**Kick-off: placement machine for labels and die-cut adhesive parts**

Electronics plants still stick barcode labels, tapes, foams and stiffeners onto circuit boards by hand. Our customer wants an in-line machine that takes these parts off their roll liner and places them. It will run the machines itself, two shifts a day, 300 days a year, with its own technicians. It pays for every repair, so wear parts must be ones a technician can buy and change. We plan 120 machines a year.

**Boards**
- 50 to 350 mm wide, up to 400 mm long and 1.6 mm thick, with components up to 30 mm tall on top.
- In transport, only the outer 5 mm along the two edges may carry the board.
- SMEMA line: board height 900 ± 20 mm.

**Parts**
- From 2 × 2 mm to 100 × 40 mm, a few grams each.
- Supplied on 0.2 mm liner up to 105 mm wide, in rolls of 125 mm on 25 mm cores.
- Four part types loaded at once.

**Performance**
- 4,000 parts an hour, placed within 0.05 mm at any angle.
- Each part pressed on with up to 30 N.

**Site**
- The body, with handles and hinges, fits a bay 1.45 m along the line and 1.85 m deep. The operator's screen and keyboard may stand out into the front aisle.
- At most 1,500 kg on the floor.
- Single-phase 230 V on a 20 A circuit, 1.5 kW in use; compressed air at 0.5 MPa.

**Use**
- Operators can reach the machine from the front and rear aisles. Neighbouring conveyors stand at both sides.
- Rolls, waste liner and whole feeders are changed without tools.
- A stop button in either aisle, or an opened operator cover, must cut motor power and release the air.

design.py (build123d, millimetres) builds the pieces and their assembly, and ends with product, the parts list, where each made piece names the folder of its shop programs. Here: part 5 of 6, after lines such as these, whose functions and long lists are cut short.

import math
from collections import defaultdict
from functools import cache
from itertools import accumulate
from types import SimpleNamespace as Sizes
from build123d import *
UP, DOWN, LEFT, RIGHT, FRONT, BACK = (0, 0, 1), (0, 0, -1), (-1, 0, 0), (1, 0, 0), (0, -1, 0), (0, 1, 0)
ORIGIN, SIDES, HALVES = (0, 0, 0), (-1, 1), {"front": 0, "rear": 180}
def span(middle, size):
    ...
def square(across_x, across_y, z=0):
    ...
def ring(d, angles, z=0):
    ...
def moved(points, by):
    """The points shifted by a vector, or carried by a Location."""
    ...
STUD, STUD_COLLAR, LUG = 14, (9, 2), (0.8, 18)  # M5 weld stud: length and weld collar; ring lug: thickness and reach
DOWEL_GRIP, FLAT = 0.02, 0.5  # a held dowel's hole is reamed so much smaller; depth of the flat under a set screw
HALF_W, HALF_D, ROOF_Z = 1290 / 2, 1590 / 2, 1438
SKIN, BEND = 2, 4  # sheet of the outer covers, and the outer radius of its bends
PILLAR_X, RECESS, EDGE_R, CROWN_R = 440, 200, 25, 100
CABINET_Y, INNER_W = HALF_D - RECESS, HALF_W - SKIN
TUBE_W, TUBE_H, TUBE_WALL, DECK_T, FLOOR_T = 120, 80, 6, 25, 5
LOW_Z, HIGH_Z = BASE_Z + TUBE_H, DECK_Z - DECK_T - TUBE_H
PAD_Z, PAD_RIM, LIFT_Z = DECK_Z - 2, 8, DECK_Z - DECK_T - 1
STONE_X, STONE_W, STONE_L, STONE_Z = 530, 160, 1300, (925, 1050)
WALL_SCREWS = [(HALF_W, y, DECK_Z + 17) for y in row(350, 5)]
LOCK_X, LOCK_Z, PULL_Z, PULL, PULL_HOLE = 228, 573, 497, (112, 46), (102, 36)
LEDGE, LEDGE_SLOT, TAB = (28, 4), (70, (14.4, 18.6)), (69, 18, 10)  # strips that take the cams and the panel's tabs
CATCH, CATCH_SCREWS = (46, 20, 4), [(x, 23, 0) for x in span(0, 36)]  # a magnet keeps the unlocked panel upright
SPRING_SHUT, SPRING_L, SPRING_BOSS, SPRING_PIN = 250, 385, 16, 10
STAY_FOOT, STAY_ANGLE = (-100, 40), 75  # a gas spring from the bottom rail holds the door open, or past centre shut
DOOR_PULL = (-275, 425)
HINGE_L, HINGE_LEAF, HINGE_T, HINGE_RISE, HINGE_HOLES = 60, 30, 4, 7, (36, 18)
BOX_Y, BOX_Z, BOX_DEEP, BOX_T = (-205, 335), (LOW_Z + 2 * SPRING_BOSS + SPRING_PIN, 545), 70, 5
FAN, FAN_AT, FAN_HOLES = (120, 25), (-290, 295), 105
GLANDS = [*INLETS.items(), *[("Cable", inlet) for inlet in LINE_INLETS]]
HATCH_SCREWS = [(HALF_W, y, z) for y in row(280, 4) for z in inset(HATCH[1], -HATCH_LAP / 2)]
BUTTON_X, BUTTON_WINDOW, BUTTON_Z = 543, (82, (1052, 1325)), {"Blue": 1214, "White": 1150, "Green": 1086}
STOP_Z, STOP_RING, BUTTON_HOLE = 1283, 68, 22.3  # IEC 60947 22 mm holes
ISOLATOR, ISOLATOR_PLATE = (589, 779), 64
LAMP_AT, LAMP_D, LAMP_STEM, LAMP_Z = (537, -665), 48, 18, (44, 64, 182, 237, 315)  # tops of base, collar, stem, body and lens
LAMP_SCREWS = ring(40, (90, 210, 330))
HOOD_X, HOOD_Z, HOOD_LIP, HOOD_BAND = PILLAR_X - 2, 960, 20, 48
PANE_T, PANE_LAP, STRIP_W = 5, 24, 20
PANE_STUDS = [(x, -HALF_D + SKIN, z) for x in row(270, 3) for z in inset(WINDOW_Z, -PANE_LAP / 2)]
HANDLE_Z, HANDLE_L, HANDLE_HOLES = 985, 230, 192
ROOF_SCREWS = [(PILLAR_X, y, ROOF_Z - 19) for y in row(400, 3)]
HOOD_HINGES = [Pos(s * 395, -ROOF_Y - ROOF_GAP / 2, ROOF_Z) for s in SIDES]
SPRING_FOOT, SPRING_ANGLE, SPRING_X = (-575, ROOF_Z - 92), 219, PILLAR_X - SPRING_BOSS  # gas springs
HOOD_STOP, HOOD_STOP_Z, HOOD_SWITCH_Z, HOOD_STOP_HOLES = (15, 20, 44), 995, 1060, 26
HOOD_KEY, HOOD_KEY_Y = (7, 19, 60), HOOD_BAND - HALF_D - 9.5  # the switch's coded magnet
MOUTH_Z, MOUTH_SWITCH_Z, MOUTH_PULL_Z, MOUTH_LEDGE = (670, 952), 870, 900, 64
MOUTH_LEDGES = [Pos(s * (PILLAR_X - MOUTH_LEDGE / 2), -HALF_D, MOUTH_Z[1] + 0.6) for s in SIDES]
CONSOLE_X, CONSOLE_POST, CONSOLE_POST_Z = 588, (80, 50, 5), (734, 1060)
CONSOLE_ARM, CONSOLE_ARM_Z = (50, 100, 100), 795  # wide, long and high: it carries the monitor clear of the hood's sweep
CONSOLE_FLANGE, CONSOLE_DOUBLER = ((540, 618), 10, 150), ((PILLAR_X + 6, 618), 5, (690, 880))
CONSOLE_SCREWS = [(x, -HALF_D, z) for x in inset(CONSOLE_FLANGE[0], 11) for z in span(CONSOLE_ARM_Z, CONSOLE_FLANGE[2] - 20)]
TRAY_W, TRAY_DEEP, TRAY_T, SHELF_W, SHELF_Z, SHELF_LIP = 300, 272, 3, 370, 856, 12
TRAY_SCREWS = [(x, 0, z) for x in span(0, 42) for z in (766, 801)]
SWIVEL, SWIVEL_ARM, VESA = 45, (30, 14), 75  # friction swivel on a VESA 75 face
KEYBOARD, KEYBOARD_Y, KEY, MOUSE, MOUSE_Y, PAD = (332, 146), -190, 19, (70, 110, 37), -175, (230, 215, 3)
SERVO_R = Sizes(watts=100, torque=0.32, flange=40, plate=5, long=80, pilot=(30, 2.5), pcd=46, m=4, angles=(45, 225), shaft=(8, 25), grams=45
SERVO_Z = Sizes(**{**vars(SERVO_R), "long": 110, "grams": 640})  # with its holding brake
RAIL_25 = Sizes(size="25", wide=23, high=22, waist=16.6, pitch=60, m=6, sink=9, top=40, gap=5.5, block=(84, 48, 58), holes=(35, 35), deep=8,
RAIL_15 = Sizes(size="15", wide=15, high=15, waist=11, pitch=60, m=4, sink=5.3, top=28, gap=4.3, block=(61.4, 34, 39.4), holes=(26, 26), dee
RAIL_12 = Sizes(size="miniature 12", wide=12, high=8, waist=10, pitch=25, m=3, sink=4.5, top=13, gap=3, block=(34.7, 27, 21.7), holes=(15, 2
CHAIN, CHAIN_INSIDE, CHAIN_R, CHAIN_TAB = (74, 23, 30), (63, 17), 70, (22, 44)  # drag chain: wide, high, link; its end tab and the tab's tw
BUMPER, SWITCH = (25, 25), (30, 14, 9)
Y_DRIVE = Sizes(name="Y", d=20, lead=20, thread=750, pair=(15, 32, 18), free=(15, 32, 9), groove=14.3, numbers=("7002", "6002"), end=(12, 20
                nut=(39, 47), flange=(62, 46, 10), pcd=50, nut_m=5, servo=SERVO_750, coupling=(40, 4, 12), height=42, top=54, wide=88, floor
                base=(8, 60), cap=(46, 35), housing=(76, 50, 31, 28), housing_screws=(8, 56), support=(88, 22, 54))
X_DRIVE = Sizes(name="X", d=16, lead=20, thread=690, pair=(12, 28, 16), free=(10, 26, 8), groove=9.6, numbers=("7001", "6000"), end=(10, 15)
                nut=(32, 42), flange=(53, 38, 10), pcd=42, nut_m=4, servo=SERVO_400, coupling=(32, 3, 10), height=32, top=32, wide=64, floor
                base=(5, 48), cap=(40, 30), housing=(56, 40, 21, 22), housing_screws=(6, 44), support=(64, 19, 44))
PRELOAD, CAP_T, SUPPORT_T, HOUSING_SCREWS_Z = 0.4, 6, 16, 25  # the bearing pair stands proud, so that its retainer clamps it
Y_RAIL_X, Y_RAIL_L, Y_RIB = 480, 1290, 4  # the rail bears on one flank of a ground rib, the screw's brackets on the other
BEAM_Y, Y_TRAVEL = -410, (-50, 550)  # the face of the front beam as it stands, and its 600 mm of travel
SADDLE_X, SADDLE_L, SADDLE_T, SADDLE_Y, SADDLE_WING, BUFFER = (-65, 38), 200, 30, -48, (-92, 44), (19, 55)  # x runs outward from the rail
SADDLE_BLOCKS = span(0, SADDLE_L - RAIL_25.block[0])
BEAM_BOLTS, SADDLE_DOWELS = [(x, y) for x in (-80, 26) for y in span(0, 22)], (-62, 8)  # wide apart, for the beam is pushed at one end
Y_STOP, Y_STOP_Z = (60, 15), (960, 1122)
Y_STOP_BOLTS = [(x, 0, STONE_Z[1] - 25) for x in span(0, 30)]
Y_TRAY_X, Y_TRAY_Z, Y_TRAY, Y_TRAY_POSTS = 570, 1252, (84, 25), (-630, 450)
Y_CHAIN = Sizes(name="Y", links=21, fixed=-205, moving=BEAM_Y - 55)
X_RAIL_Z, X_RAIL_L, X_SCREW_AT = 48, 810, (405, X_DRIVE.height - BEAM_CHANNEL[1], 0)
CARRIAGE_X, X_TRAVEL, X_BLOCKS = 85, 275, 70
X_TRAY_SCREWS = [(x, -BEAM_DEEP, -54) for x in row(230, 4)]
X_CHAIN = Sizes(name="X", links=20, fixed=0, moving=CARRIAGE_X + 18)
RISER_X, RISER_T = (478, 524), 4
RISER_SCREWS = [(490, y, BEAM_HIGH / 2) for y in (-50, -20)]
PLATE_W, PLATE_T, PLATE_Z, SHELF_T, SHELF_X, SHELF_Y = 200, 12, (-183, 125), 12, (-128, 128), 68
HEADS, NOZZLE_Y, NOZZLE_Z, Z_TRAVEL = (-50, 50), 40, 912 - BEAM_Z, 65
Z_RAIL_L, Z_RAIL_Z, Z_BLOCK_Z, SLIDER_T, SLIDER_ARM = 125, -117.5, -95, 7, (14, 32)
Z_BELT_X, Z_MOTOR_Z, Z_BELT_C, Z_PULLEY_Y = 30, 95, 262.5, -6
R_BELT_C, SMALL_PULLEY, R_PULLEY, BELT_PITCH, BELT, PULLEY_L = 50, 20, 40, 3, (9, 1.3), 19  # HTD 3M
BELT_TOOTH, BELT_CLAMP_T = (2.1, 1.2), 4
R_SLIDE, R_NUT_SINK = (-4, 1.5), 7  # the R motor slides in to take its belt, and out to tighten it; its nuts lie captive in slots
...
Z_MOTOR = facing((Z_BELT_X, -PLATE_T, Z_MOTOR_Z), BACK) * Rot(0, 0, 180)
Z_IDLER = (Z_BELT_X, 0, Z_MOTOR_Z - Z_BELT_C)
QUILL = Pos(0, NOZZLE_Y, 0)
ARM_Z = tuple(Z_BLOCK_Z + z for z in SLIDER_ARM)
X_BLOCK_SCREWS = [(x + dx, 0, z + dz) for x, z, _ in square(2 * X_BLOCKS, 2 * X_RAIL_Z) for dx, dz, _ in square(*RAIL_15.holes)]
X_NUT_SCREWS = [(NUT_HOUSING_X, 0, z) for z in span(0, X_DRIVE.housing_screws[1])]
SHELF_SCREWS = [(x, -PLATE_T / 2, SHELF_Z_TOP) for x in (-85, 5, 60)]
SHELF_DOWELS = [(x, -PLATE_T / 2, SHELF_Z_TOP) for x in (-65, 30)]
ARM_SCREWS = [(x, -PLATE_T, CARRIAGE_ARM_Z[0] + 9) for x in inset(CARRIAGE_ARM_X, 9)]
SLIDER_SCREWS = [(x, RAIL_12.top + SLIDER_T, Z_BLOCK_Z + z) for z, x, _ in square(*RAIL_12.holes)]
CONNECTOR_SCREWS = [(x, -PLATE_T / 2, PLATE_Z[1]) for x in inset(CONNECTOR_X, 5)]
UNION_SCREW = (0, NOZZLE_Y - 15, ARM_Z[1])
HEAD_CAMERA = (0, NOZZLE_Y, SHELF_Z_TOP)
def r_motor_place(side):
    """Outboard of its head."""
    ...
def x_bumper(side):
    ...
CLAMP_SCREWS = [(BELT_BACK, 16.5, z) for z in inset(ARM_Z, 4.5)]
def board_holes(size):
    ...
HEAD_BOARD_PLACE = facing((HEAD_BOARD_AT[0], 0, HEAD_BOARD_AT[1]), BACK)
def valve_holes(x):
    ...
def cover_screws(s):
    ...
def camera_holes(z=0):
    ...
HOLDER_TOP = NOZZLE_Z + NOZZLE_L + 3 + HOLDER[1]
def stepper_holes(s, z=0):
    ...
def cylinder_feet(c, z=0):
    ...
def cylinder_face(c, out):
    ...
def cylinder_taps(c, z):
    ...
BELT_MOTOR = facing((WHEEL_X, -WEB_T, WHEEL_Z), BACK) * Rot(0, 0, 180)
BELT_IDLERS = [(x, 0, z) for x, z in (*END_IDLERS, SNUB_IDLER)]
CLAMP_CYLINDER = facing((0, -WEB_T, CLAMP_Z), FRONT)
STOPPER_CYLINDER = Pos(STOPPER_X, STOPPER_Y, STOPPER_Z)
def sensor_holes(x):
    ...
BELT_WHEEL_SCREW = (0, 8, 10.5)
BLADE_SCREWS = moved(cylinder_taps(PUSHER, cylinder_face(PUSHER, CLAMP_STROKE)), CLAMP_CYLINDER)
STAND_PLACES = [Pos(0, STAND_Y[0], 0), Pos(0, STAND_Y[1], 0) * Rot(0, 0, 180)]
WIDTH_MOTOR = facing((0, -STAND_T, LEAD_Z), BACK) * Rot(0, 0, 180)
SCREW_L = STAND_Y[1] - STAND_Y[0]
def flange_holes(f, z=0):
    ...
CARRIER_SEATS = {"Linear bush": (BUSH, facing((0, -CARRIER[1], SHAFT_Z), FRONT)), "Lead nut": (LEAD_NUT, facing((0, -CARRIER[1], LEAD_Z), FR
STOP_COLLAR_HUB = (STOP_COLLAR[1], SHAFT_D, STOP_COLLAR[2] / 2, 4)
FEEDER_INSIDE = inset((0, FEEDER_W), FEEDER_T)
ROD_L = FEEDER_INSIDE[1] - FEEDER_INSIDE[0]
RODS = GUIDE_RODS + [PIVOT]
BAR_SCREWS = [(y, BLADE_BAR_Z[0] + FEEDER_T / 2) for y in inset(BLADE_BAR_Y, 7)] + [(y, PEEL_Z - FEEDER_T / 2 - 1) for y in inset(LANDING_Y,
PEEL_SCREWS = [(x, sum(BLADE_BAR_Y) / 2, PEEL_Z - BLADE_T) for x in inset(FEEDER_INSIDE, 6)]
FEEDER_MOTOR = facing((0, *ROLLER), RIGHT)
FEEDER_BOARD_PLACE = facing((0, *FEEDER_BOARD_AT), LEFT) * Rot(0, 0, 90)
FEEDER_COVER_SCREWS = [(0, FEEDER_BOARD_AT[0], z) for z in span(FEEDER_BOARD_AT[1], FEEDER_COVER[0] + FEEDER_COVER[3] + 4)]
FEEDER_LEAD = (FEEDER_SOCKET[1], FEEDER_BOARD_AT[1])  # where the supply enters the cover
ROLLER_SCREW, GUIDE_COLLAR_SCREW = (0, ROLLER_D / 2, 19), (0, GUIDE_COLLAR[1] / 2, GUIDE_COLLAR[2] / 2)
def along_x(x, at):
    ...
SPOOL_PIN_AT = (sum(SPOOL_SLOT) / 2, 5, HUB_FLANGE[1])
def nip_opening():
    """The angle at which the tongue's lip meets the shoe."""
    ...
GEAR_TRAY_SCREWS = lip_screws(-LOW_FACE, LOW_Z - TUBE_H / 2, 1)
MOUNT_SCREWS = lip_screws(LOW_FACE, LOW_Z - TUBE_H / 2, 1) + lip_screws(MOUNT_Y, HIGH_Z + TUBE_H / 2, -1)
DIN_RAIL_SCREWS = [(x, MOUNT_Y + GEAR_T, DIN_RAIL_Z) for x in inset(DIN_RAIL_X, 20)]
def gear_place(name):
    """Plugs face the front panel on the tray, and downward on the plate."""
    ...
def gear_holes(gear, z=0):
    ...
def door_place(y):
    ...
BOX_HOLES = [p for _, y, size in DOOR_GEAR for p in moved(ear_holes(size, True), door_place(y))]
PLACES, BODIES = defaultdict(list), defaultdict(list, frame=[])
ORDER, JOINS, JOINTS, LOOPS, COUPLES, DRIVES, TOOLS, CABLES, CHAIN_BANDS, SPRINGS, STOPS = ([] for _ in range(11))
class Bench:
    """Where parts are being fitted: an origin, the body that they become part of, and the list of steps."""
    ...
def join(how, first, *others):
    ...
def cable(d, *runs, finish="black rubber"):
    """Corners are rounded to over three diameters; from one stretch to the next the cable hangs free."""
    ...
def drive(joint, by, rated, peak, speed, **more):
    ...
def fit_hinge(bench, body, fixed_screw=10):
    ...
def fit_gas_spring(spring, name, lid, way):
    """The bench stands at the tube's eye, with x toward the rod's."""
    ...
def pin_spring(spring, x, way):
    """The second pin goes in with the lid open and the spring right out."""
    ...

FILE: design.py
def fit_mouth_cover(end, half):
    """Stands in the slots of the mouth's floor; magnets hold its top, and it tips out by hand."""
    face, keepers, middle = end.at(Pos(0, -HALF_D, 0)), [], (CATCH[1] + CATCH[2] + 3) / 2
    for place in MOUTH_LEDGES:
        ledge = end.at(place)
        keepers.append(ledge.put("Mouth keeper", way=DOWN, travel=10))
        ledge.screws(3, 8, moved(CATCH_SCREWS, (0, 0, -CATCH[2])), DOWN)
    group = face.aside()
    cover = group.put("Mouth cover")
    magnets = group.puts("Magnet", [facing((place.position.X, SKIN, place.position.Z - middle), BACK) for place in MOUTH_LEDGES], BACK, 15)
    join("glue", cover, *magnets)
    key = group.at(Pos(HOOD_X - SKIN, HALF_D + HOOD_KEY_Y, MOUTH_SWITCH_Z))
    join("weld", cover, *key.puts("Weld stud", [facing((0, 0, z), LEFT) for z in span(0, HOOD_STOP_HOLES)], LEFT, 5))
    key.put("Hood magnet", way=LEFT, travel=STUD)
    key.puts("Nut M5", [facing((-HOOD_KEY[0], 0, z), LEFT) for z in span(0, HOOD_STOP_HOLES)], LEFT, 8)
    join("snap", cover, *group.puts("Flush pull", [Pos(s * LOCK_X, 0, MOUTH_PULL_Z) for s in SIDES], FRONT, 25))
    face.fit(f"{half} mouth cover", group, (0, -0.087, 0.996), TAB[2] + 1)
    face.by_way_of((0, -100, 0))
    face.after_turning((0, BEND, MOUTH_Z[0]), RIGHT, 5)
    for keeper, magnet in zip(keepers, magnets):
        join("magnet", keeper, magnet)


def hang_door(end, half):
    """The door on the side of that arm's Y screw; its box holds that arm's six drives."""
    side, body, cam = end.at(Pos(HALF_W, 0, 0)), f"{half} arm's door", f"{half} arm's door lock"
    group = side.on(body).aside()
    stay, top = Pos(*STAY_FOOT, LOW_Z + SPRING_BOSS + SPRING_PIN / 2) * Rot(0, 0, STAY_ANGLE), spring_top(STAY_FOOT, STAY_ANGLE)
    door = group.put("Side door")
    box = group.put("Electrical box", way=LEFT, travel=20)
    join("weld", box, door, group.put("Spring boss", facing((*top, BOX_Z[0]), DOWN), DOWN, 10))
    group.at(Pos(-HALF_W, 0, 0)).earth(box, "door")
    group.clinch(door, door_hinge_holes(-1, -SKIN), LEFT)
    join("snap", door, group.put("Flush pull", Pos(0, *DOOR_PULL) * Rot(0, 0, 90), RIGHT, 25))
    fill_box(group)
    group.at(DOOR_LOCK_PLACE).put("Lock barrel", travel=20)
    group.at(DOOR_LOCK_PLACE).put("Lock nut", way=DOWN, travel=15)
    fit_gas_spring(group.at(stay).on("frame"), f"{body} stay", body, DOWN)
    pin_spring(group.at(stay), SPRING_SHUT, DOWN)
    side.fit(body, group, RIGHT, 200)
    pin_spring(side.at(stay), 0, UP)
    side.by_way_of((-65, 0, 0), (0, -HALF_D - 100, 0))
    lock = side.on(cam).at(DOOR_LOCK_PLACE)
    lock.put("Lock cam", way=DOWN, travel=22)  # screwed on with the door open
    side.by_way_of((-150, 0, 0), (0, -400, 0))
    for place in DOOR_HINGES:
        fit_hinge(side.at(place), body, 16)
    swing = spring_swing((HINGE_RISE, DOOR_HINGES[0].position.Y), STAY_FOOT, top, past_centre=True)
    # The gas spring holds the door open, or past centre against its stop; the cam is held by the lock's wafers
    side.at(DOOR_HINGES[0]).joint(body, "hinge", (0, 0, HINGE_RISE), LEFT, (0, swing), after={cam: 90}, holds_by="hand")
    side.on(body).at(DOOR_LOCK_PLACE).joint(cam, "hinge", ORIGIN, UP, (0, 90), holds_by="hand")


def fit_buttons(end, pillar):
    plate = end.at(Pos(-BUTTON_X, SKIN - HALF_D, 0))
    for z, parts in ((STOP_Z, ("Emergency stop guard", "Emergency stop button")), *((z, ("Button bezel", f"{c} button")) for c, z in BUTTON_Z.items())):
        plate.unit(dict.fromkeys(parts), facing((0, 0, z), FRONT), FRONT, 20)
        plate.put("Contact block", facing((0, 0, z), FRONT), BACK, 15)
    if pillar == "Isolator pillar":
        place = facing((-ISOLATOR[0], -HALF_D, ISOLATOR[1]), FRONT)
        end.unit({"Isolator plate": None, "Isolator knob": None}, place, FRONT, 20)
        end.put("Isolator contacts", place, BACK, 15)


def fit_wall(side, half):
    """The wall on the right of that half: two pillars, side wall and portal, TIG welded and dressed, then lowered over the stone."""
    near, far = ("Console pillar", "Button pillar") if half == "front" else ("Lamp pillar", "Isolator pillar")
    wall = side.aside()
    other = wall.at(Rot(0, 0, 180))
    skin = wall.put("Side wall")
    pillars = [wall.put(near, way=FRONT), other.put(far, way=FRONT)]
    join("weld", pillars[1], other.put("Button plate", Pos(-BUTTON_X, SKIN - HALF_D, 0), BACK, 10))
    if half == "front":
        join("weld", pillars[0], wall.put("Console doubler", way=BACK, travel=10))
    portal = wall.put("Portal", way=LEFT, travel=10)
    join("weld", skin, *pillars)
    join("weld", portal, skin, *pillars)
    join("weld", portal, *wall.puts("Spring boss", [facing((PILLAR_X, s * SPRING_FOOT[0], SPRING_FOOT[1]), LEFT) for s in SIDES], LEFT, 10))
    join("weld", portal, other.at(MOUTH_LEDGES[0]).put("Mouth ledge", way=RIGHT, travel=10), wall.at(MOUTH_LEDGES[1]).put("Mouth ledge", way=LEFT, travel=10))
    wall.earth(portal, "wall to deck", "wall to roof", "wall to hood", "wall to tray")
    wall.clinch(portal, moved(ROOF_SCREWS, (SKIN, 0, 0)), RIGHT)
    wall.clinch(skin, moved(HATCH_SCREWS, (-SKIN, 0, 0)), LEFT)
    for pillar, s, turn in zip(pillars, SIDES, (135, 45)):
        place = facing((HALF_W - EDGE_R, s * (HALF_D - CROWN_R), ROOF_Z - CROWN_R), RIGHT) * Rot(0, 0, turn)
        join("glue", pillar, wall.put("Corner cap", place, RIGHT, 40))
    for piece, z, s in (("Hood stop", HOOD_STOP_Z, 1), ("Hood stop", HOOD_STOP_Z, -1), ("Hood switch", HOOD_SWITCH_Z, 1), ("Hood switch", MOUTH_SWITCH_Z, 1)):
        holes = [(x, s * y, z) for x, y, z in hood_stop_holes(z)]
        wall.clinch(portal, moved(holes, (SKIN, 0, 0)), RIGHT)
        wall.put(piece, Pos(*holes[0][:2], z), LEFT, 20)
        wall.screws(5, 20, moved(holes, (-HOOD_STOP[0], 0, 0)), LEFT)
    lamp = wall.at(Pos(*LAMP_AT, ROOF_Z))
    lamp.unit(dict.fromkeys(("Lamp base", "Lamp stem", "Lamp lens")), travel=20)
    lamp.screws(4, 10, moved(LAMP_SCREWS, (0, 0, -SKIN)), DOWN)
    fit_buttons(other, far)
    if half == "front":
        group = wall.aside()
        flange = group.put("Console flange")
        join("weld", group.put("Console arm", CONSOLE, FRONT, 20), flange, group.put("Console post", CONSOLE, FRONT, 20))
        wall.fit("console post", group, FRONT, 20)
        wall.screws(6, 16, moved(CONSOLE_SCREWS, (0, SKIN + CONSOLE_DOUBLER[1], 0)), BACK)
    side.fit(f"{half} arm's wall", wall, UP, 800)
    side.screws(5, 12, WALL_SCREWS, RIGHT, "Button")
    side.put("Side hatch", way=RIGHT, travel=20)
    side.screws(5, 8, moved(HATCH_SCREWS, (SKIN, 0, 0)), RIGHT, "Button")


def fit_roof(shop):
    group = shop.aside()
    roof = group.put("Roof")
    group.clinch(roof, [p for a in HALVES.values() for h in HOOD_HINGES for p in moved(hinge_holes(1), Rot(0, 0, a) * Pos(0, 0, -SKIN) * h)], DOWN)
    for a in HALVES.values():
        group.at(Rot(0, 0, a)).earth(roof, "roof")
    shop.fit("roof", group, UP, 50)
    for a in HALVES.values():
        side = shop.at(Rot(0, 0, a))
        side.screws(5, 8, moved(ROOF_SCREWS, (-SKIN, 0, 0)), LEFT, "Button")
        side.by_way_of((0, 0, -40), (0, -2 * HALF_D, 0))


def spring_benches(end):
    along = Vector(0, *SPRING_TOP) - Vector(0, *SPRING_FOOT)
    return {hand: end.at(Location(Plane((s * (SPRING_X - SPRING_PIN / 2), *SPRING_FOOT), x_dir=along, z_dir=(-s, 0, 0)))) for s, hand in zip(SIDES, ("left", "right"))}


def fit_gas_springs(end, half):
    for hand, spring in spring_benches(end).items():
        fit_gas_spring(spring, f"{half} hood {hand} spring", f"{half} hood", UP)
        pin_spring(spring, 0, UP)
        spring.by_way_of((2 * SPRING_SHUT, 0, 0))


def hang_hood(end, half):
    body, inner = f"{half} hood", SKIN - HALF_D
    group = end.on(body).aside()
    hood = group.put("Hood")
    for s in SIDES:
        cheek = group.put("Hood cheek", Pos(s * (HOOD_X - SKIN / 2), 0, 0), (s, 0, 0), 10)
        join("weld", cheek, hood, group.put("Hood boss", facing((s * (HOOD_X - SKIN), *SPRING_TOP), (-s, 0, 0)), (-s, 0, 0), 10))
    key = group.at(Pos(HOOD_X - SKIN, HOOD_KEY_Y, HOOD_SWITCH_Z))
    join("weld", cheek, *key.puts("Weld stud", [facing((0, 0, z), LEFT) for z in span(0, HOOD_STOP_HOLES)], LEFT, 5))
    join("weld", hood, *group.puts("Weld stud", [facing(p, BACK) for p in PANE_STUDS], BACK, 15))
    group.earth(hood, "hood")
    key.put("Hood magnet", way=LEFT, travel=STUD)
    key.puts("Nut M5", [facing((-HOOD_KEY[0], 0, z), LEFT) for z in span(0, HOOD_STOP_HOLES)], LEFT, 8)
    group.clinch(hood, [p for h in HOOD_HINGES for p in moved(hinge_holes(-1), Pos(0, 0, -SKIN) * h)], DOWN)
    group.put("Window", way=BACK, travel=20)
    group.puts("Window strip", [Pos(0, inner + PANE_T, z) for _, _, z in PANE_STUDS[:2]], BACK, 15)
    group.puts("Nut M5", [facing(p, BACK) for p in moved(PANE_STUDS, (0, PANE_T + SKIN, 0))], BACK, 8)
    join("glue", hood, group.put("Window trim", way=FRONT, travel=10))
    group.put("Hood handle", Pos(0, -HALF_D, HANDLE_Z), FRONT, 20)
    group.screws(5, 8, [(x, inner, HANDLE_Z) for x in span(0, HANDLE_HOLES)], BACK, "Button")
    end.fit(body, group, FRONT, 320)
    for place in HOOD_HINGES:
        fit_hinge(end.at(place), body)
    swing = spring_swing((HOOD_HINGES[0].position.Y, ROOF_Z + HINGE_RISE), SPRING_FOOT, SPRING_TOP)
    # Its weight keeps it shut, and the gas springs hold it open
    end.at(HOOD_HINGES[0]).joint(body, "hinge", (0, 0, HINGE_RISE), LEFT, (0, swing), holds_by="hand")
    for spring in spring_benches(end.on(body)).values():
        pin_spring(spring, SPRING_SHUT, UP)
        end.by_way_of((0, 20, 0), (0, 0, -300), (0, -250, 0))  # by the feeder mouth, which is still open


CONSOLE = Pos(CONSOLE_X, -HALF_D - CONSOLE_FLANGE[1] - CONSOLE_ARM[1] - CONSOLE_POST[1], 0)

def fit_console(shop):
    desk = shop.at(CONSOLE)
    group = desk.aside()
    tray = group.put("Mouse tray")
    shelf = group.put("Keyboard shelf", travel=20)
    join("weld", tray, shelf)
    desk.fit("tray", group, FRONT, 20)
    desk.screws(5, 8, moved(TRAY_SCREWS, (0, -TRAY_T, 0)), FRONT)
    floor = CONSOLE_POST_Z[0] + TRAY_T
    pad = desk.put("Mouse pad", Pos(0, PAD[1] / 2 - TRAY_DEEP, floor), FRONT, 230)
    join("rests", tray, pad)
    join("rests", pad, desk.put("Mouse", Pos(2, MOUSE_Y, floor + PAD[2]), FRONT, 170))
    join("rests", shelf, desk.unit({"Keyboard": None, "Keyboard keys": None}, Pos(8, KEYBOARD_Y, SHELF_Z), FRONT, 180)[0])
    axis = desk.at(Pos(0, CONSOLE_POST[1] / 2, 0))
    group = axis.aside()
    swivel = group.unit({"Swivel base": None, "Swivel arm": "monitor"})
    back = group.on("monitor").at(MONITOR_PLACE)
    back.unit({"Monitor": None, "Monitor screen": None}, way=FRONT, travel=20)
    back.screws(4, 12, moved(VESA_HOLES, (0, 5, 0)), BACK)
    axis.fit("monitor", group, UP, 40)
    desk.screws(5, 12, SWIVEL_SCREWS, RIGHT, "Button")
    axis.joint("monitor", "hinge", (0, 0, CONSOLE_POST_Z[1]), UP, (0, SWIVEL), holds_by=swivel)


def fit_rail(bench, axis, r, length, screw):
    bench.put(f"{axis} rail", travel=30)
    bench.screws(r.m, screw, rail_holes(r, length, r.high - r.sink), UP)


def fit_servo(bench, axis, s, rotor, screw, pulley=None):
    """The motor comes from behind its flange, with its pulley on if it has one."""
    group = bench.aside() if pulley else bench
    parts = group.unit({f"{axis} servo motor": None, f"{axis} servo rotor": rotor}, way=DOWN, travel=s.shaft[1] + 5)
    if pulley:
        parts.append(fit_pulley(group.on(rotor).at(Pos(0, 0, s.shaft[1] - PULLEY_L)), pulley, s.shaft[0]))
        bench.fit(rotor, group, DOWN, s.shaft[1] + 5)
    bench.screws(s.m, screw, ring(s.pcd, s.angles, -s.plate), DOWN)
    return parts


def fit_pulley(bench, piece, bore, way=UP):
    pulley = bench.put(piece, way=way, travel=PULLEY_L + 2)
    bench.screws(3, 4, [(0, bore / 2 - FLAT + 4, 3.5)], BACK, "Set")
    return pulley


def fit_idler(bench, piece, body, wall):
    wheel = bench.unit({f"{piece} axle": None, f"{piece} wheel": body}, travel=wall + 8)[1]
    bench.put("Nut M5", facing((0, 0, -wall), DOWN), DOWN, 8)
    bench.joint(body, "hinge", ORIGIN, UP)
    return wheel


def fit_board(bench, piece, size):
    bench.puts("Spacer", [Pos(p) for p in board_holes(size)], travel=10)
    bench.put(piece, Pos(0, 0, SPACER), travel=10)
    bench.screws(3, 20, moved(board_holes(size), (0, 0, SPACER + 1.6)), UP)


def fit_switch(bench, piece):
    bench.put(piece, travel=10)
    bench.screws(3, 10, [(0, 0, SWITCH[2] - 4)], UP)


def fit_screw_drive(bench, s, axis, rider, nut_z, base_screw, switches):
    """Bracket, bearings, screw, coupling and servo of one axis; the nut and its housing belong to the rider."""
    a, turning, low = s.name, f"{axis} screw", -s.height
    bracket = bench.put(f"{a} motor bracket", way=BACK, travel=30)
    bench.screws(s.base[0], base_screw, bracket_holes(s, low + s.floor), BACK)
    for place in switches:
        fit_switch(bench.at(place), "Limit switch")
    bench.unit({f"{a} fixed bearing outer ring": None, f"{a} fixed bearing inner ring": turning}, Pos(0, 0, -s.pair[2]), travel=25)
    bench.put(f"{a} retainer", travel=10)
    bench.screws(4, 12, square(s.cap[1], s.cap[1], CAP_T), UP)
    group = bench.on(turning).aside()
    nut = group.on(rider).at(Pos(0, 0, nut_z))
    pair = group.step([group.copy(f"{a} ball screw"), nut.copy(f"{a} ball nut")], UP, 10)
    nut.put(f"{a} nut housing", travel=s.thread - nut_z + 20)
    nut.screws(s.nut_m, 20, nut_holes(s, -s.flange[2]), DOWN)
    rings = group.unit({f"{a} floating bearing outer ring": bench.body, f"{a} floating bearing inner ring": None}, Pos(0, 0, s.thread), travel=20)
    join("press", pair[0], rings[1])
    join("snap", pair[0], group.put(f"{a} circlip", Pos(0, 0, s.thread + s.free[2] + 0.05), travel=6))
    bench.fit(turning, group, UP, 12 + s.end[1] - journal_end(s))
    bench.put(f"{a} end support", travel=20)
    bench.screws(5, 20, support_holes(s, low + 12), BACK)
    shaft = bench.on(turning)
    shaft.put(f"{a} lock nut", Pos(0, 0, -s.pair[2]), DOWN, 80)
    coupling = shaft.put(f"{a} coupling", way=DOWN, travel=70)
    motor = fit_servo(bench.at(Pos(0, 0, motor_face(s))), a, s.servo, turning, 16)
    shaft.screws(*s.coupling[1:], [hub_screw(s.coupling[0], bore, sum(zs) / 2, s.coupling[1]) for bore, zs in coupling_hubs(s)], BACK)
    join("clamp", coupling, pair[0], motor[1])
    bench.joint(turning, "hinge", ORIGIN, UP)
    COUPLES.append({"follows": turning, "drive": axis, "ratio": 360 / s.lead, "between": pair, "unit": True})
    force = s.servo.torque * 2 * math.pi * 0.9 / (s.lead / 1000)
    drive(axis, motor, force, 3 * force, 3000 * s.lead / 60)


def fit_stone(side, half):
    """The stone on the right of that half, on its milled pier caps; its rail is pushed against the rib."""
    side.put("Granite beam")
    side.screws(12, 120, moved(STONE_BOLTS, (0, 0, -23)), UP)
    fit_rail(side.at(Y_RAIL), "Y", RAIL_25, Y_RAIL_L, 25)


def fit_y_axis(end, half):
    arm = f"{half} arm"
    for s in SIDES:
        saddle = end.on(arm).at(Pos(s * Y_RAIL_X, BEAM_Y + SADDLE_Y, STONE_Z[1] + RAIL_25.top) * Rot(0, 0, 90 - 90 * s))
        outward, inward = (0, -s, 0), (0, s, 0)
        saddle.puts("Y rail block", [Pos(0, y, -RAIL_25.top) * Rot(0, 0, 90) for y in SADDLE_BLOCKS], outward, 320)
        plate = saddle.put("Saddle", travel=20)
        saddle.screws(6, 25, saddle_screws(SADDLE_T - 12), UP)
        saddle.put("Bumper", facing(saddle_end(-s), outward), outward, 12)
        saddle.put("Arm buffer", facing(saddle_end(s), inward), inward, 15)
        saddle.put("Bumper", facing(saddle_end(s), inward) * Pos(0, 0, BUFFER[1]), inward, 12)
        join("press", plate, *saddle.puts("Dowel 8x24", [Pos(x, 0, SADDLE_T - 12) for x in SADDLE_DOWELS], travel=15))
        stop = end.at(Pos(s * Y_RAIL_X, -STONE_L / 2, 0))
        stop.put("Y stop", way=FRONT, travel=20)
        stop.screws(8, 35, moved(Y_STOP_BOLTS, (0, -Y_STOP[1], 0)), FRONT)
    fit_screw_drive(end.at(Y_SCREW), Y_DRIVE, f"{half} Y", arm, y_nut(0), 30, Y_SWITCHES)
    end.at(Y_SCREW).put("Bumper", Pos(Y_BUMPER), travel=12)
    # The arms share the rails: each has its whole travel while the other stands back. If the controller fails, the saddles' bumpers meet the stops,
    # the beam meets the bumper on the motor bracket, or the bumpers on the two arms' stand-offs meet each other
    end.joint(f"{half} Y", "slide", (Y_RAIL_X, BEAM_Y + SADDLE_Y, STONE_Z[1] + RAIL_25.top), BACK, Y_TRAVEL, moves=arm)


def fit_head(head, name, side):
    """One lift-and-turn head. The R belt turns the spline nut; the shaft slides in it, carried by the slider on the Z belt."""
    lift, turn, slider, z_rotor, r_rotor = (f"{name} {part}" for part in ("Z", "R", "slider", "Z motor", "R motor"))
    axis = head.at(QUILL)
    spline = axis.at(Pos(0, 0, SHELF_Z_TOP))
    fit_rail(head.at(Z_RAIL), "Z", RAIL_12, Z_RAIL_L, 10)
    spline.unit({"Spline support": None, "Spline nut": turn}, travel=35)
    spline.screws(3, 12, ring(SPLINE_PCD, (45, 135, 225, 315), SPLINE_RING[2]), UP)
    rider = head.on(slider)
    rider.put("Z rail block", Pos(0, 0, Z_BLOCK_Z - Z_RAIL_Z) * Z_RAIL, UP, 60)
    z_motor = fit_servo(head.at(Z_MOTOR), "Z", SERVO_Z, z_rotor, 12, "Motor pulley")
    idler = fit_idler(head.at(facing(Z_IDLER, BACK)), "Z idler", f"{name} Z idler", PLATE_T)
    z_belt = head.lay("Z belt", Location(Plane((Z_BELT_X, Z_PULLEY_Y + 13, Z_MOTOR_Z), x_dir=DOWN, z_dir=BACK)))
    group = rider.aside()
    carrier = group.put("Slider")
    join("press", carrier, group.unit({"Quill bearing outer ring": None, "Quill bearing inner ring": lift}, QUILL * Pos(0, 0, ARM_Z[0]), DOWN, 12)[0])
    rider.fit(slider, group, BACK, 30)
    rider.screws(3, 10, SLIDER_SCREWS, BACK)
    clamp = rider.put("Belt clamp", way=BACK, travel=30)
    rider.screws(3, 10, moved(CLAMP_SCREWS, (BELT[1] + BELT_CLAMP_T, 0, 0)), RIGHT)
    pulley = fit_pulley(spline.on(turn).at(Pos(0, 0, -SHELF_T - PULLEY_L - 1)), "Spline pulley", SPLINE_NUT, DOWN)
    quill = axis.on(lift)
    quill.put("Spline shaft", way=DOWN, travel=170)
    quill.unit({"Rotary union rotor": None, "Rotary union housing": slider}, travel=15)
    rider.screws(3, 8, moved([UNION_SCREW], (0, 0, 3)), UP)
    quill.put("Nozzle holder", Pos(0, 0, HOLDER_TOP), DOWN, 12)
    tip = quill.put("Nozzle" if side < 0 else "Fine nozzle", Pos(0, 0, NOZZLE_Z + 3), DOWN, 10)
    if side < 0:
        nozzle, tip = tip, quill.put("Suction pad", Pos(0, 0, NOZZLE_Z), DOWN, 8)
        join("snap", nozzle, tip)
    motor = head.at(r_motor_place(side))
    r_motor = fit_servo(motor, "R", SERVO_R, r_rotor, 16, "Motor pulley")
    motor.puts("Nut M4", [Pos(p) for p in ring(SERVO_R.pcd, SERVO_R.angles, SHELF_T - R_NUT_SINK)], UP, 10)
    # The motor stands at the inner end of its slots for this, and is then drawn out and tightened
    r_belt = head.lay("R belt", Pos(side * R_BELT_C, NOZZLE_Y, SHELF_Z_LOW - 7) * Rot(0, 0, 90 + 90 * side))
    axis.joint(turn, "hinge", (0, 0, SHELF_Z_TOP), UP, (-180, 180))
    axis.on(turn).joint(lift, "slide", (0, 0, SHELF_Z_TOP), UP, (-Z_TRAVEL, 0))
    head.joint(slider, "slide", (0, RAIL_12.top, Z_BLOCK_Z), UP)
    LOOPS.append({"between": [slider, lift], "at": axis.point((0, 0, ARM_Z[0] + QUILL_BEARINGS[2] / 2)), "axis": axis.way(UP)})
    head.at(Z_MOTOR).joint(z_rotor, "hinge", ORIGIN, UP)
    motor.joint(r_rotor, "hinge", ORIGIN, DOWN)
    travel = SMALL_PULLEY * BELT_PITCH  # of the belt, in a turn of the motor
    COUPLES.extend([{"follows": z_rotor, "drive": slider, "ratio": 360 / travel, "between": [z_motor[2], clamp], "belt": z_belt},
                    {"follows": f"{name} Z idler", "drive": z_rotor, "between": [idler, z_motor[2]], "belt": z_belt},
                    {"follows": r_rotor, "drive": turn, "between": [r_motor[2], pulley], "belt": r_belt}])
    force, torque = SERVO_Z.torque * 2 * math.pi / (travel / 1000), SERVO_R.torque * R_PULLEY / SMALL_PULLEY * 0.95
    drive(lift, z_motor[:2], force, 3 * force, 500, brake=True)
    drive(turn, r_motor[:2], torque, 3 * torque, 5400)
    TOOLS.append({"on": tip, "at": axis.point((0, 0, NOZZLE_Z)), "payload_kg": 0.05 if side < 0 else 0.001})


def fit_camera(bench, light, wall):
    """The same two screws hold the camera on one face of a plate and its ring light on the other."""
    bench.put("Camera", travel=20)
    bench.put(light, Pos(0, 0, -wall), DOWN, 10)
    bench.screws(3, 20 if wall > 5 else 12, camera_holes(4), UP)


def fit_carriage(carriage, half):
    plate = carriage.put("Carriage plate", way=BACK, travel=20)
    carriage.screws(4, 12, moved(X_BLOCK_SCREWS, (0, -4.4, 0)), BACK)
    carriage.screws(6, 16, moved(X_NUT_SCREWS, (0, -6.5, 0)), BACK)
    join("press", plate, *carriage.puts("Dowel 4x16", [Pos(p) * Pos(0, 0, -8) for p in SHELF_DOWELS], DOWN, 12))
    carriage.put("Head shelf", way=DOWN, travel=15)
    carriage.screws(5, 20, moved(SHELF_SCREWS, (0, 0, -SHELF_T)), DOWN)
    carriage.put("Chain arm", travel=40)
    carriage.screws(4, 12, moved(ARM_SCREWS, (0, -RISER_T, 0)), FRONT)
    for k, (s, x) in enumerate(zip(SIDES, HEADS), 1):
        fit_head(carriage.at(Pos(x, 0, 0)), f"{half} head {k}", s)
        carriage.put("Bumper", facing(x_bumper(s), (s, 0, 0)), (s, 0, 0), 12)
    fit_camera(carriage.at(Pos(HEAD_CAMERA)), "Head ring light", SHELF_T)
    carriage.puts("Vacuum valve", [Pos(x, 0, 0) for x in VALVES], BACK, 20)
    carriage.screws(3, 20, moved([p for x in VALVES for p in valve_holes(x)], (0, 12, 0)), BACK)
    fit_board(carriage.at(HEAD_BOARD_PLACE), "Head board", HEAD_BOARD)
    carriage.put("Head connector", travel=20)
    carriage.screws(3, 20, moved(CONNECTOR_SCREWS, (0, 0, 15)), UP)
    carriage.put("Head cover", way=BACK, travel=80)
    for s in SIDES:
        carriage.screws(3, 6, moved(cover_screws(s), (s * COVER_T, 0, 0)), (s, 0, 0), "Button")


def fit_chain(bench, c, rider):
    """One bought chain."""
    (wide, high, link), ends = CHAIN, ((bench, "fixed", c.fixed, 0, 10), (bench.on(rider), "moving", c.moving, 2 * CHAIN_R, 6))
    bench.step([holder.copy(f"{c.name} drag chain {part} end", Pos(x, 0, z)) for holder, part, x, z, _ in ends], UP, 10)
    for holder, _, x, z, screw in ends:
        holder.screws(4, screw, chain_holes(x, z + 2), UP, "Button")
    bench.puts("Nut M4", [facing(p, DOWN) for p in chain_holes(c.fixed, -SKIN)], DOWN, 8)
    for y in span(0, wide - high):
        marks = [[holder.body, holder.point((x - link, y, z + high / 2)), holder.way(way)] for (holder, _, x, z, _), way in zip(ends, (LEFT, RIGHT))]
        CHAIN_BANDS.append({"d": high - 1, "finish": "black plastic", "through": marks})


def fit_arm(end, half):
    """Built and run in on the bench, then lowered onto the dowels of its saddles."""
    arm, rider = f"{half} arm", f"{half} carriage"
    beam = end.on(arm).at(BEAM)
    group = beam.aside()
    group.put("X beam")
    fit_screw_drive(group.at(X_SCREW), X_DRIVE, f"{half} X", rider, x_nut(CARRIAGE_X), 16, X_SWITCHES)
    for place in X_RAILS:
        fit_rail(group.at(place), "X", RAIL_15, X_RAIL_L, 16)
        group.on(rider).at(place).puts("X rail block", [Pos(x, 0, 0) for x in span(CARRIAGE_X, 2 * X_BLOCKS)], LEFT, 620)
    group.put("X chain tray", way=FRONT, travel=10)
    group.screws(4, 10, moved(X_TRAY_SCREWS, (0, -SKIN, 0)), FRONT, "Button")
    fit_carriage(group.on(rider).at(CARRIAGE), half)
    fit_chain(group.at(X_CHAIN_PLACE), X_CHAIN, rider)
    beam.fit(arm, group, UP, 400)
    beam.screws(8, 90, moved(SADDLE_BOLTS + NUT_BOLTS, (0, 0, -BOLT_SINK)), UP)
    beam.joint(f"{half} X", "slide", (CARRIAGE_X, RAIL_15.top, 0), RIGHT, (-X_TRAVEL - CARRIAGE_X, X_TRAVEL - CARRIAGE_X), moves=rider)


def fit_y_chain(side, half):
    side.screws(8, 30, [(Y_TRAY_X, y, STONE_Z[1] + 14) for y in Y_TRAY_POSTS], UP, "Set")
    side.puts("Tray post", [Pos(Y_TRAY_X, y, STONE_Z[1]) for y in Y_TRAY_POSTS], travel=20)
    group = side.aside()
    group.earth(group.put("Y chain tray", Pos(Y_TRAY_X, 0, Y_TRAY_Z)), "tray")
    side.fit(f"{half} arm's chain tray", group, UP, 20)
    side.screws(8, 16, [(Y_TRAY_X, y, Y_TRAY_Z + SKIN) for y in Y_TRAY_POSTS], UP)
    beam = side.on(f"{half} arm").at(BEAM)
    beam.put("Chain riser", travel=20)
    beam.screws(5, 12, moved(RISER_SCREWS, (0, 0, RISER_T)), UP)
    fit_chain(side.at(Y_CHAIN_PLACE), Y_CHAIN, f"{half} arm")


def fit_stepper(bench, rotor, wall):
    """Screwed from the far side of its wall, the heads sunk."""
    motor = bench.unit({"Stepper motor": None, "Stepper rotor": rotor}, way=DOWN, travel=NEMA_17.shaft[1] + 2)
    bench.screws(3, 10, stepper_holes(NEMA_17, wall), UP)
    bench.joint(rotor, "hinge", ORIGIN, UP)
    return motor


def fit_cylinder(bench, name, c, limits, screw):
    body = name.lower()
    parts = bench.unit({f"{name} cylinder": None, f"{name} cylinder plate": body}, travel=DECK_T + 5 if c is LIFT else 10)
    bench.screws(c.m, screw, cylinder_feet(c, c.foot[1]), UP)
    bench.joint(body, "slide", (0, 0, c.body[2]), UP, limits)
    force = 0.8 * BAR * math.pi * (c.bore ** 2 - (c.bore / 2) ** 2) / 4  # on the rod's side of the piston, the weaker way
    drive(body, parts, force, force, 100)
    return bench.on(body)


def build_rail(rail, half):
    wheel_body = f"{half} belt"
    rail.put("Conveyor rail")
    rail.put("Belt guide", way=BACK, travel=10)
    rail.screws(3, 14, moved(BELT_GUIDE_SCREWS, (0, -WEB_T, 0)), FRONT)
    motor = fit_stepper(rail.at(BELT_MOTOR), wheel_body, WEB_T - 3.5)
    shaft = rail.on(wheel_body).at(BELT_MOTOR * Pos(0, 0, WEB_T))
    wheel = shaft.put("Belt wheel", travel=16)
    shaft.screws(3, 5, [(0, NEMA_17.shaft[0] / 2 - FLAT + 5, BELT_WHEEL_SCREW[2])], BACK, "Set")
    idlers = {}
    for at, which in zip(BELT_IDLERS, ("far", "near", "snub")):
        stud, body = rail.at(facing(at, BACK)), f"{wheel_body} {which} idler"
        idlers[body] = stud.unit({"Belt idler axle": None, "Belt idler wheel": body}, travel=10)[1]
        stud.joint(body, "hinge", ORIGIN, UP)
    belt = rail.lay("Conveyor belt", Pos(0, 0.3 + FLAT_BELT[0] / 2, 0))
    COUPLES.extend({"follows": body, "drive": wheel_body, "between": [idler, wheel], "belt": belt, **({"crossed": True} if "snub" in body else {})} for body, idler in idlers.items())
    drive(wheel_body, motor, NEMA_17.torque / 2, NEMA_17.torque, round(math.degrees(600 / (WHEEL_R + FLAT_BELT[1] / 2))))
    for x in STRIP_X if half == "front" else STRIP_X[::2]:
        rail.put("Guide strip", Pos(x, 0, 0), travel=10)
        rail.screws(3, 8, moved(STRIP_SCREWS, (x, 0, GUIDE_STRIP[1])), UP, "Button")
    if half == "front":
        rail.puts("Board sensor", [Pos(x, 0, 0) for x in SENSORS_X], BACK, 10)
        rail.screws(3, 25, moved([p for x in SENSORS_X for p in sensor_holes(x)], (0, SENSOR[1], 0)), BACK)
        rail.put("Stopper bracket", way=FRONT, travel=10)
        rail.screws(4, 12, moved(STOPPER_SCREWS, (0, -RISER_T, 0)), FRONT)
        plate = fit_cylinder(rail.at(STOPPER_CYLINDER), "Stopper", PUSHER, (-PUSHER.stroke, 0), 8).at(Pos(0, 0, cylinder_face(PUSHER, PUSHER.stroke)))
        plate.put("Stopper pin", travel=10)
    else:
        fit_cylinder(rail.at(CLAMP_CYLINDER), "Clamp", PUSHER, (-CLAMP_STROKE, 0), 12)
        rail.on("clamp").put("Clamp blade", travel=30)
        rail.on("clamp").screws(4, 8, moved(BLADE_SCREWS, (0, -CLAMP_BLADE[1], 0)), FRONT)


def build_width_side(side, hand):
    """Two stands on their base, with the guide shaft, lead screw and carrier between them."""
    turning, name = f"{hand} width screw", "Width motor" if hand == "right" else "Lead"
    front, rear = (side.at(place) for place in STAND_PLACES)
    bearing, rings = facing((0, 0, LEAD_Z), FRONT), {"Small bearing outer ring": None, "Small bearing inner ring": turning}
    stand = front.put("Conveyor stand")
    join("press", stand, front.unit(rings, bearing, BACK, 10)[0])
    shaft = front.put("Guide shaft", facing((0, 0.2 - SHAFT_IN, SHAFT_Z), BACK), BACK, 15)
    narrowest = RAIL_Y + WEB_T + NARROWEST - BOARD[1] + CARRIER[1] - BUSH.long
    collar = side.at(facing((0, narrowest - STOP_COLLAR[2] - 0.2, SHAFT_Z), BACK) * Rot(0, 0, 180))
    join("clamp", shaft, collar.put("Stop collar", travel=SCREW_L))
    collar.screws(4, 12, [hub_screw(*STOP_COLLAR_HUB)], BACK)
    carrier = side.on("rear rail").at(Pos(0, RAIL_Y + WEB_T, 0) * Rot(0, 0, 180))
    carrier.put("Rail carrier", way=FRONT, travel=100)
    screw = front.on(turning).put(f"{name} screw", facing((0, 0, LEAD_Z), BACK), BACK, SCREW_L + 40)
    for piece, (f, place) in zip(("Linear bush", f"{name} nut"), CARRIER_SEATS.values()):
        nut = carrier.put(piece, place, FRONT, 100)
        carrier.at(place).screws(4, 12, flange_holes(f, f.flange[1]), UP)
    if hand == "right":
        rear.put("Width motor stand", way=FRONT, travel=40)
        motor = rear.put("Width motor", WIDTH_MOTOR, FRONT, 25)
        rear.at(WIDTH_MOTOR).screws(4, 16, stepper_holes(NEMA_23, -5), DOWN)
        COUPLES.append({"follows": turning, "drive": "width", "ratio": 360 / LEAD_SCREW[1], "between": [screw, nut], "unit": True})
        force = NEMA_23.torque / 2 * 2 * math.pi * 0.35 / (LEAD_SCREW[1] / 1000)
        drive("width", (motor, screw), force, 2 * force, 40)
    else:
        group = rear.aside()
        join("press", group.put("Conveyor stand"), group.unit(rings, bearing, BACK, 10)[0])
        rear.fit("rear stand", group, FRONT, 20)
    group = side.aside()
    group.put("Conveyor base")
    if hand == "right":
        fit_switch(group.at(Pos(WIDTH_SWITCH)), "Home switch")
    side.fit(f"{hand} conveyor base", group, DOWN, 30)
    for end in (front, rear):
        end.screws(6, 20, moved(STAND_SCREWS, (0, -STAND_T / 2, 7 - BASE_T)), DOWN)
    front.joint(turning, "hinge", (0, 0, LEAD_Z), BACK)
    return fit_pulley(front.on(turning).at(facing((0, -STAND_T - 1, LEAD_Z), FRONT)), "Width pulley", BEARING_608[0])


def fit_conveyor(shop):
    pulleys = []
    for s, hand in zip(SIDES, ("left", "right")):
        side = shop.at(Pos(s * STAND_X, 0, 0))
        group = side.aside()
        pulleys.append(build_width_side(group, hand))
        side.fit(f"{hand} width drive", group, UP, 300)
        side.screws(8, 30, BASE_BOLTS, UP)
    group = shop.aside()
    group.put("Tensioner bracket")
    idler = fit_idler(group.at(facing(TENSIONER, FRONT)), "Width idler", "width idler", RISER_T)
    shop.fit("width tensioner", group, UP, 20)
    shop.screws(5, 12, moved(TENSIONER_SCREWS, (0, 0, RISER_T)), UP)
    belt = shop.lay("Width belt", Pos(0, STAND_Y[0] - STAND_T - 14, 0))
    COUPLES.extend([{"follows": "left width screw", "drive": "right width screw", "between": pulleys, "belt": belt},
                    {"follows": "width idler", "drive": "right width screw", "between": [idler, pulleys[1]], "belt": belt}])
    shop.joint("width", "slide", (STAND_X, RAIL_Y + WEB_T, SHAFT_Z), BACK, (NARROWEST - BOARD[1], 0), moves="rear rail")
    table = fit_cylinder(shop.at(Pos(0, 0, LIFT_Z)), "Lift", LIFT, (0, LIFT.stroke), 16).at(Pos(0, 0, TABLE_Z - LIFT_Z))
    plate = table.put("Lift table", travel=20)
    table.screws(LIFT.m, 16, cylinder_taps(LIFT, TABLE[2]), UP, "Sunk")
    for k, p in enumerate(moved(PINS, (0, 0, TABLE[2]))):
        group = table.at(Pos(p)).aside()
        pin, magnet = group.put("Support pin"), group.put("Magnet", way=DOWN, travel=8)
        join("glue", pin, magnet)
        join("magnet", plate, magnet)
        table.fit(f"support pin {k + 1}", group, UP, 20)
    for (half, angle), body in zip(HALVES.items(), ("frame", "rear rail")):
        rail = shop.on(body).at(Rot(0, 0, angle) * Pos(0, -RAIL_Y, 0))
        group = rail.aside()
        build_rail(group, half)
        rail.fit(f"{half} conveyor rail", group, UP, 150)
        rail.screws(5, 16, [p for s in SIDES for p in moved(RAIL_SCREWS, (s * STAND_X, -5.5, 0))], BACK)
        rail.by_way_of((0, 30, 0), (0, 0, 100))


def load_board(shop):
    shop.on("board").put("Work board", Pos(0, 0, BELT_Z), LEFT, 900)
    # The board lies on both belts, which carry it by friction
    shop.joint("board", "slide", (0, 0, BELT_Z), RIGHT, (0, 900), loose=True, after={"stopper": -PUSHER.stroke})


def fit_upward_camera(end, half):
    foot = end.at(Pos(*UP_CAMERA[:2], 0))
    group = foot.aside()
    group.put("Camera stand")
    fit_camera(group.at(facing((0, 0, UP_CAMERA[2] - CAMERA_STAND[2]), DOWN)), "Upward ring light", CAMERA_STAND[2])
    foot.fit(f"{half} camera stand", group, UP, 50)
    foot.screws(5, 12, moved(CAMERA_STAND_SCREWS, (0, 0, CAMERA_STAND[2])), UP)


def fit_drag(bench):
    """Its two posts also hold the blade down."""
    group = bench.aside()
    join("glue", group.put("Drag plate"), group.put("Drag pad", way=DOWN, travel=5))
    bench.fit(f"drag plate {len(PLACES['Drag plate'])}", group, UP, 10)
    bench.puts("Drag spring", [Pos(x, y, DRAG_Z + DRAG_T) for x, y, _ in PEEL_SCREWS], travel=10)
    bench.puts("Drag post", [Pos(x, y, PEEL_Z) for x, y, _ in PEEL_SCREWS], travel=30)


def fit_yoke(bench, body, pinch_body):
    """Threaded onto the pivot rod between two spacers."""
    left, right = YOKE_X
    bench.put("Pivot spacer", along_x(left - 0.25 - PIVOT_SPACER[2], PIVOT), RIGHT, ROD_L + 5)
    group = bench.on(body).aside()
    yoke = group.put("Nip yoke")
    roller = group.aside()
    roller.put("Pinch axle", along_x(left + YOKE_T, PINCH))
    pinch = roller.on(pinch_body).put("Pinch roller", along_x(0, PINCH), RIGHT, ROD_L)
    group.fit(pinch_body, roller, UP, 30)
    for x, way in ((left, LEFT), (right, RIGHT)):
        group.screws(4, 10, [(x, *PINCH)], way, "Button")
    group.screws(4, 8, [(*NIP_SPRING_AT, YOKE_Z[0])], DOWN)  # its head centres the spring
    group.put("Nut M4", Pos(*NIP_SPRING_AT, YOKE_Z[0] + YOKE_T), travel=8)
    bench.fit(body, group, RIGHT, ROD_L + 5)
    bench.put("Pivot spacer", along_x(right + 0.25, PIVOT), RIGHT, 5)
    bench.joint(body, "hinge", (FEEDER_W / 2, *PIVOT), RIGHT, (0, nip_opening()))
    bench.on(body).joint(pinch_body, "hinge", (FEEDER_W / 2, *PINCH), RIGHT)
    return yoke, pinch


def fit_spool(bench, body):
    axis = bench.at(along_x(0, SPOOL))
    group = axis.on(body).aside()
    hub = group.put("Spool hub")
    join("press", hub, group.put(f"Dowel {SPOOL_PIN[0]}x{SPOOL_PIN[1]}", Pos(SPOOL_PIN_AT) * Pos(0, 0, -SPOOL_PIN[1] / 2), travel=8))
    o_ring = group.put("Hub ring", Pos(0, 0, sum(HUB_GROOVE) / 2), travel=HUB_END - HUB_GROOVE[0] + 2)
    axis.fit(body, group, UP, 20)
    axis.put("Spool axle", Pos(0, 0, FEEDER_T), travel=HUB_END)
    spool = axis.on(f"{body} spool").put("Waste spool", travel=HUB_END - HUB_FLANGE[1] + 5)
    axis.joint(body, "hinge", (0, 0, HUB_FLANGE[0]), UP)
    axis.on(body).joint(f"{body} spool", "slide", (0, 0, HUB_FLANGE[1]), UP, (0, SPOOL_L), comes_out=True, holds_by=[o_ring, spool])
    return hub

def build_feeder(bench, name, f):
    """From the side plate across to the cheek, then the shoe under both."""
    roller_body, spool_body, yoke_body, pinch_body = name, f"{name} take-up", f"{name} nip", f"{name} pinch roller"
    near, far = FEEDER_INSIDE
    bench.put("Feeder side plate")
    motor = fit_stepper(bench.at(FEEDER_MOTOR), roller_body, FEEDER_T - 5.5)
    shaft = bench.on(roller_body).at(FEEDER_MOTOR)
    roller = shaft.put("Feed roller", travel=ROD_L + 15)
    shaft.screws(4, 10, [(0, NEMA_17.shaft[0] / 2 - FLAT + 10, ROLLER_SCREW[2])], BACK, "Set")
    shaft.by_way_of((0, ROLLER_D / 2, 0))
    bench.puts("Feeder rod", [along_x(near, at) for at in RODS], RIGHT, 10)
    bench.put("Blade bar", way=RIGHT, travel=10)
    bench.put("Landing plate", way=RIGHT, travel=10)
    bench.screws(4, 16, [(5, *at) for at in RODS + BAR_SCREWS], LEFT)
    bench.put("Fibre sensor", Pos(*FIBRE_AT, PEEL_Z - FEEDER_T), DOWN, 12)
    bench.put("Peel blade", travel=10)
    fit_drag(bench)
    for x in (LINER_X - GUIDE_COLLAR[2] - 0.3, LINER_X + f.roll[1] + 0.3):
        collar = bench.at(along_x(x, GUIDE_RODS[0]))
        collar.put("Guide collar", travel=ROD_L)
        if x < LINER_X:
            collar.screws(4, 5, [GUIDE_COLLAR_SCREW], BACK, "Set")
        else:  # moved by hand for a roll of another width
            collar.put("Collar thumb screw", facing((0, ROD_D / 2 + 10, GUIDE_COLLAR_SCREW[2]), BACK), BACK, 12)
    spool = fit_spool(bench, spool_body)
    yoke, pinch = fit_yoke(bench, yoke_body, pinch_body)
    between = Vector(0, *ROLLER) - Vector(0, *SPOOL)
    belt = bench.lay("Spool belt", Location(Plane(Vector(CORD_X, *SPOOL) + between / 2, x_dir=between, z_dir=RIGHT)))
    group = bench.aside()
    cheek = group.put("Feeder cheek")
    join("press", cheek, group.unit({"Small bearing outer ring": None, "Small bearing inner ring": roller_body}, along_x(far, ROLLER), LEFT, 10)[0])
    bench.fit(f"{name} cheek", group, RIGHT, 15)
    bench.screws(4, 16, [(FEEDER_W - 5, *at) for at in [PIVOT] + BAR_SCREWS], RIGHT)
    foot, top = ((*NIP_SPRING_AT, z) for z in (YOKE_Z[0] - NIP_SPRING.fitted_length, YOKE_Z[0]))
    SPRINGS.append({"copy": bench.put("Nip spring", Pos(foot), DOWN, 10), "from": [bench.body, bench.point(foot)], "to": [yoke_body, bench.point(top)]})
    STOPS.append({"joint": yoke_body, "at": nip_opening(), "between": [yoke, bench.put("Feeder shoe", way=DOWN, travel=10)]})
    bench.screws(4, 16, moved(SHOE_SCREWS, (0, 0, 5 - FEEDER_T)), DOWN)
    fit_board(bench.at(FEEDER_BOARD_PLACE), "Feeder board", FEEDER_BOARD)
    cover = bench.put("Feeder cover", way=LEFT, travel=30)
    join("snap", cover, bench.put("Grommet", facing((-FEEDER_COVER[2] - COVER_T, *FEEDER_LEAD), LEFT), LEFT, 10))
    bench.screws(3, 8, moved(FEEDER_COVER_SCREWS, (-COVER_T, 0, 0)), LEFT, "Button")
    bench.put("Reel arm", way=FRONT, travel=30)
    bench.screws(6, 20, REEL_ARM_SCREWS, RIGHT)
    bench.by_way_of((0, -100, 0))
    COUPLES.extend([{"follows": spool_body, "drive": roller_body, "between": [spool, roller], "belt": belt},
                    {"follows": pinch_body, "drive": roller_body, "between": [pinch, roller], "friction": True}])
    torque = NEMA_17.torque * 1.5 / 2  # the board gives 1.5 A of the motor's 2 A
    drive(roller_body, motor, torque / 2, torque, 720)


def load_reel(bench, kind, f):
    at, thick, (axle, long), screw_z = (REEL_Y, f.axle_z), REEL_DISC[1], f.axle, -REEL_COLLAR[1] / 2
    bench.put(axle, along_x(2 * FEEDER_T, at), RIGHT, 10)
    bench.screws(6, 25, [(FEEDER_T, *at)], LEFT)
    inner, disc = bench.at(along_x(LINER_X - thick, at)), LINER_X + f.roll[1]
    inner.put("Reel collar", travel=long + 5)
    inner.screws(5, 10, [(0, AXLE_D / 2 + 10, screw_z)], BACK, "Set")
    for piece, x in (("Reel disc", LINER_X - thick), (f"{kind.title()} label roll", LINER_X), ("Reel disc", disc)):
        bench.put(piece, along_x(x, at), RIGHT, long)
    outer = bench.at(facing((disc + thick + BRAKE_FELT - FELT_SQUEEZE, *at), LEFT) * Rot(0, 0, 180))
    group = outer.aside()
    join("glue", group.put("Reel collar"), group.put("Brake washer", travel=12))
    outer.fit(f"outer collar {len(PLACES['Brake washer'])}", group, DOWN, long)
    outer.put("Thumb screw", facing((0, AXLE_D / 2 + 16, screw_z), BACK), BACK, 18)
    bench.lay(f"{kind.title()} liner", how="threaded")


def fit_feeders(end, half):
    group = end.aside()
    plate = group.put("Feeder seat")
    join("press", plate, *group.puts("Dowel 6x24", [Pos(f.x + x, y, PAD_Z) for f in FEEDERS.values() for x, y in SHOE_PINS], travel=15))
    group.puts("Feeder socket", [Pos(f.x, 0, 0) * Pos(FEEDER_SOCKET) for f in FEEDERS.values()], travel=15)
    end.fit(f"{half} feeder seat", group, UP, 20)
    end.screws(8, 30, SEAT_BOLTS, UP)
    for k, (kind, f) in enumerate(FEEDERS.items()):
        station, name = end.at(Pos(f.x, 0, 0)), f"{half} feeder {k + 1}"
        group = station.aside()
        build_feeder(group, name, f)
        load_reel(group, kind, f)
        station.fit(name, group, UP, 200)
        station.put("Star knob", Pos(*SHOE_KNOB, SHOE_Z), UP, 25)
        station.by_way_of((0, -60, 0), (0, 0, 200))


def fill_cabinet(shop):
    """Tray and plate are fitted out and wired on the bench, and go in through the openings of the front and rear panels."""
    tray, plate = shop.aside(), shop.aside()
    tray.put("Gear tray")
    plate.put("Mounting plate")
    rail = plate.put("DIN rail", way=BACK, travel=10)
    plate.screws(4, 6, moved(DIN_RAIL_SCREWS, (0, DIN_RAIL[3], 0)), BACK, "Button")
    for name in RAIL_GEAR:
        join("snap", rail, plate.put(name, gear_place(name), BACK, 10))
    for group, name, gear, way, screws, travel in ((tray, "gear tray", TRAY_GEAR, UP, GEAR_TRAY_SCREWS, 720), (plate, "mounting plate", PLATE_GEAR, BACK, MOUNT_SCREWS, 220)):
        for piece in gear:
            group.put(piece, gear_place(piece), way, 20)
        group.screws(4, 8, gear_holes(gear, EAR[1]), way)
        out = FRONT if group is tray else BACK
        shop.fit(name, group, out, travel)
        shop.screws(6, 12, moved(screws, (0, out[1] * GEAR_T, 0)), out, "Button")
    rear = shop.at(Rot(0, 0, HALVES["rear"]))
    for name, (x, z, _, _) in GLANDS:
        rear.put(f"{name} gland", facing((x, -CABINET_Y, z), FRONT), FRONT, 10)
        rear.put(f"{name} gland nut", facing((x, -CABINET_Y, z), FRONT), BACK, 10)
        rear.by_way_of((0, 0, 100), (0, -RECESS - 50, 0))


def fill_box(door):
    for name, y, size in DOOR_GEAR:
        door.at(door_place(y)).put(name, travel=80)
    door.screws(4, 8, moved(BOX_HOLES, (-EAR[1], 0, 0)), LEFT)
    door.put("Cabinet fan", facing((-SKIN, *FAN_AT), LEFT), LEFT, 20)
    door.screws(4, 10, fan_holes(), RIGHT, "Button")


def plug(gear, dx):
    return moved([(dx if gear in TRAY_GEAR else -dx, -GEAR[gear][1][1] / 2 - PLUG[0], PLUG[1])], gear_place(gear))[0]


def through_window(x, y):
    return [(x, y, WINDOW_LEVEL), (x, MOUNT_Y - 50, WINDOW_LEVEL), (x, MOUNT_Y - 50, LOOM_Z)]


def riser(gear, dx):
    """From a plug up to the loom under the deck: in front of the tray, or through the plate's window."""
    x, y, z = plug(gear, dx)
    return [(x, y, z), (x, y - 50, z), (x, y - 50, LOOM_Z)] if gear in TRAY_GEAR else [(x, y, z), *through_window(x, y)]


def loom(gear, dx, end, *corners):
    """From a plug along the loom, and on by these corners of that half."""
    return Bench().run(*riser(gear, dx), end.point((*corners[0][:2], LOOM_Z)), *map(end.point, corners))


def link(shop, d, first, second, **more):
    """Between two plugs: in a bow if both are on the tray or on the plate, else by the loom."""
    keep = 2 if (first[0] in TRAY_GEAR) == (second[0] in TRAY_GEAR) else None
    cable(d, shop.run(*riser(*first)[:keep], *riser(*second)[:keep][::-1]), **more)
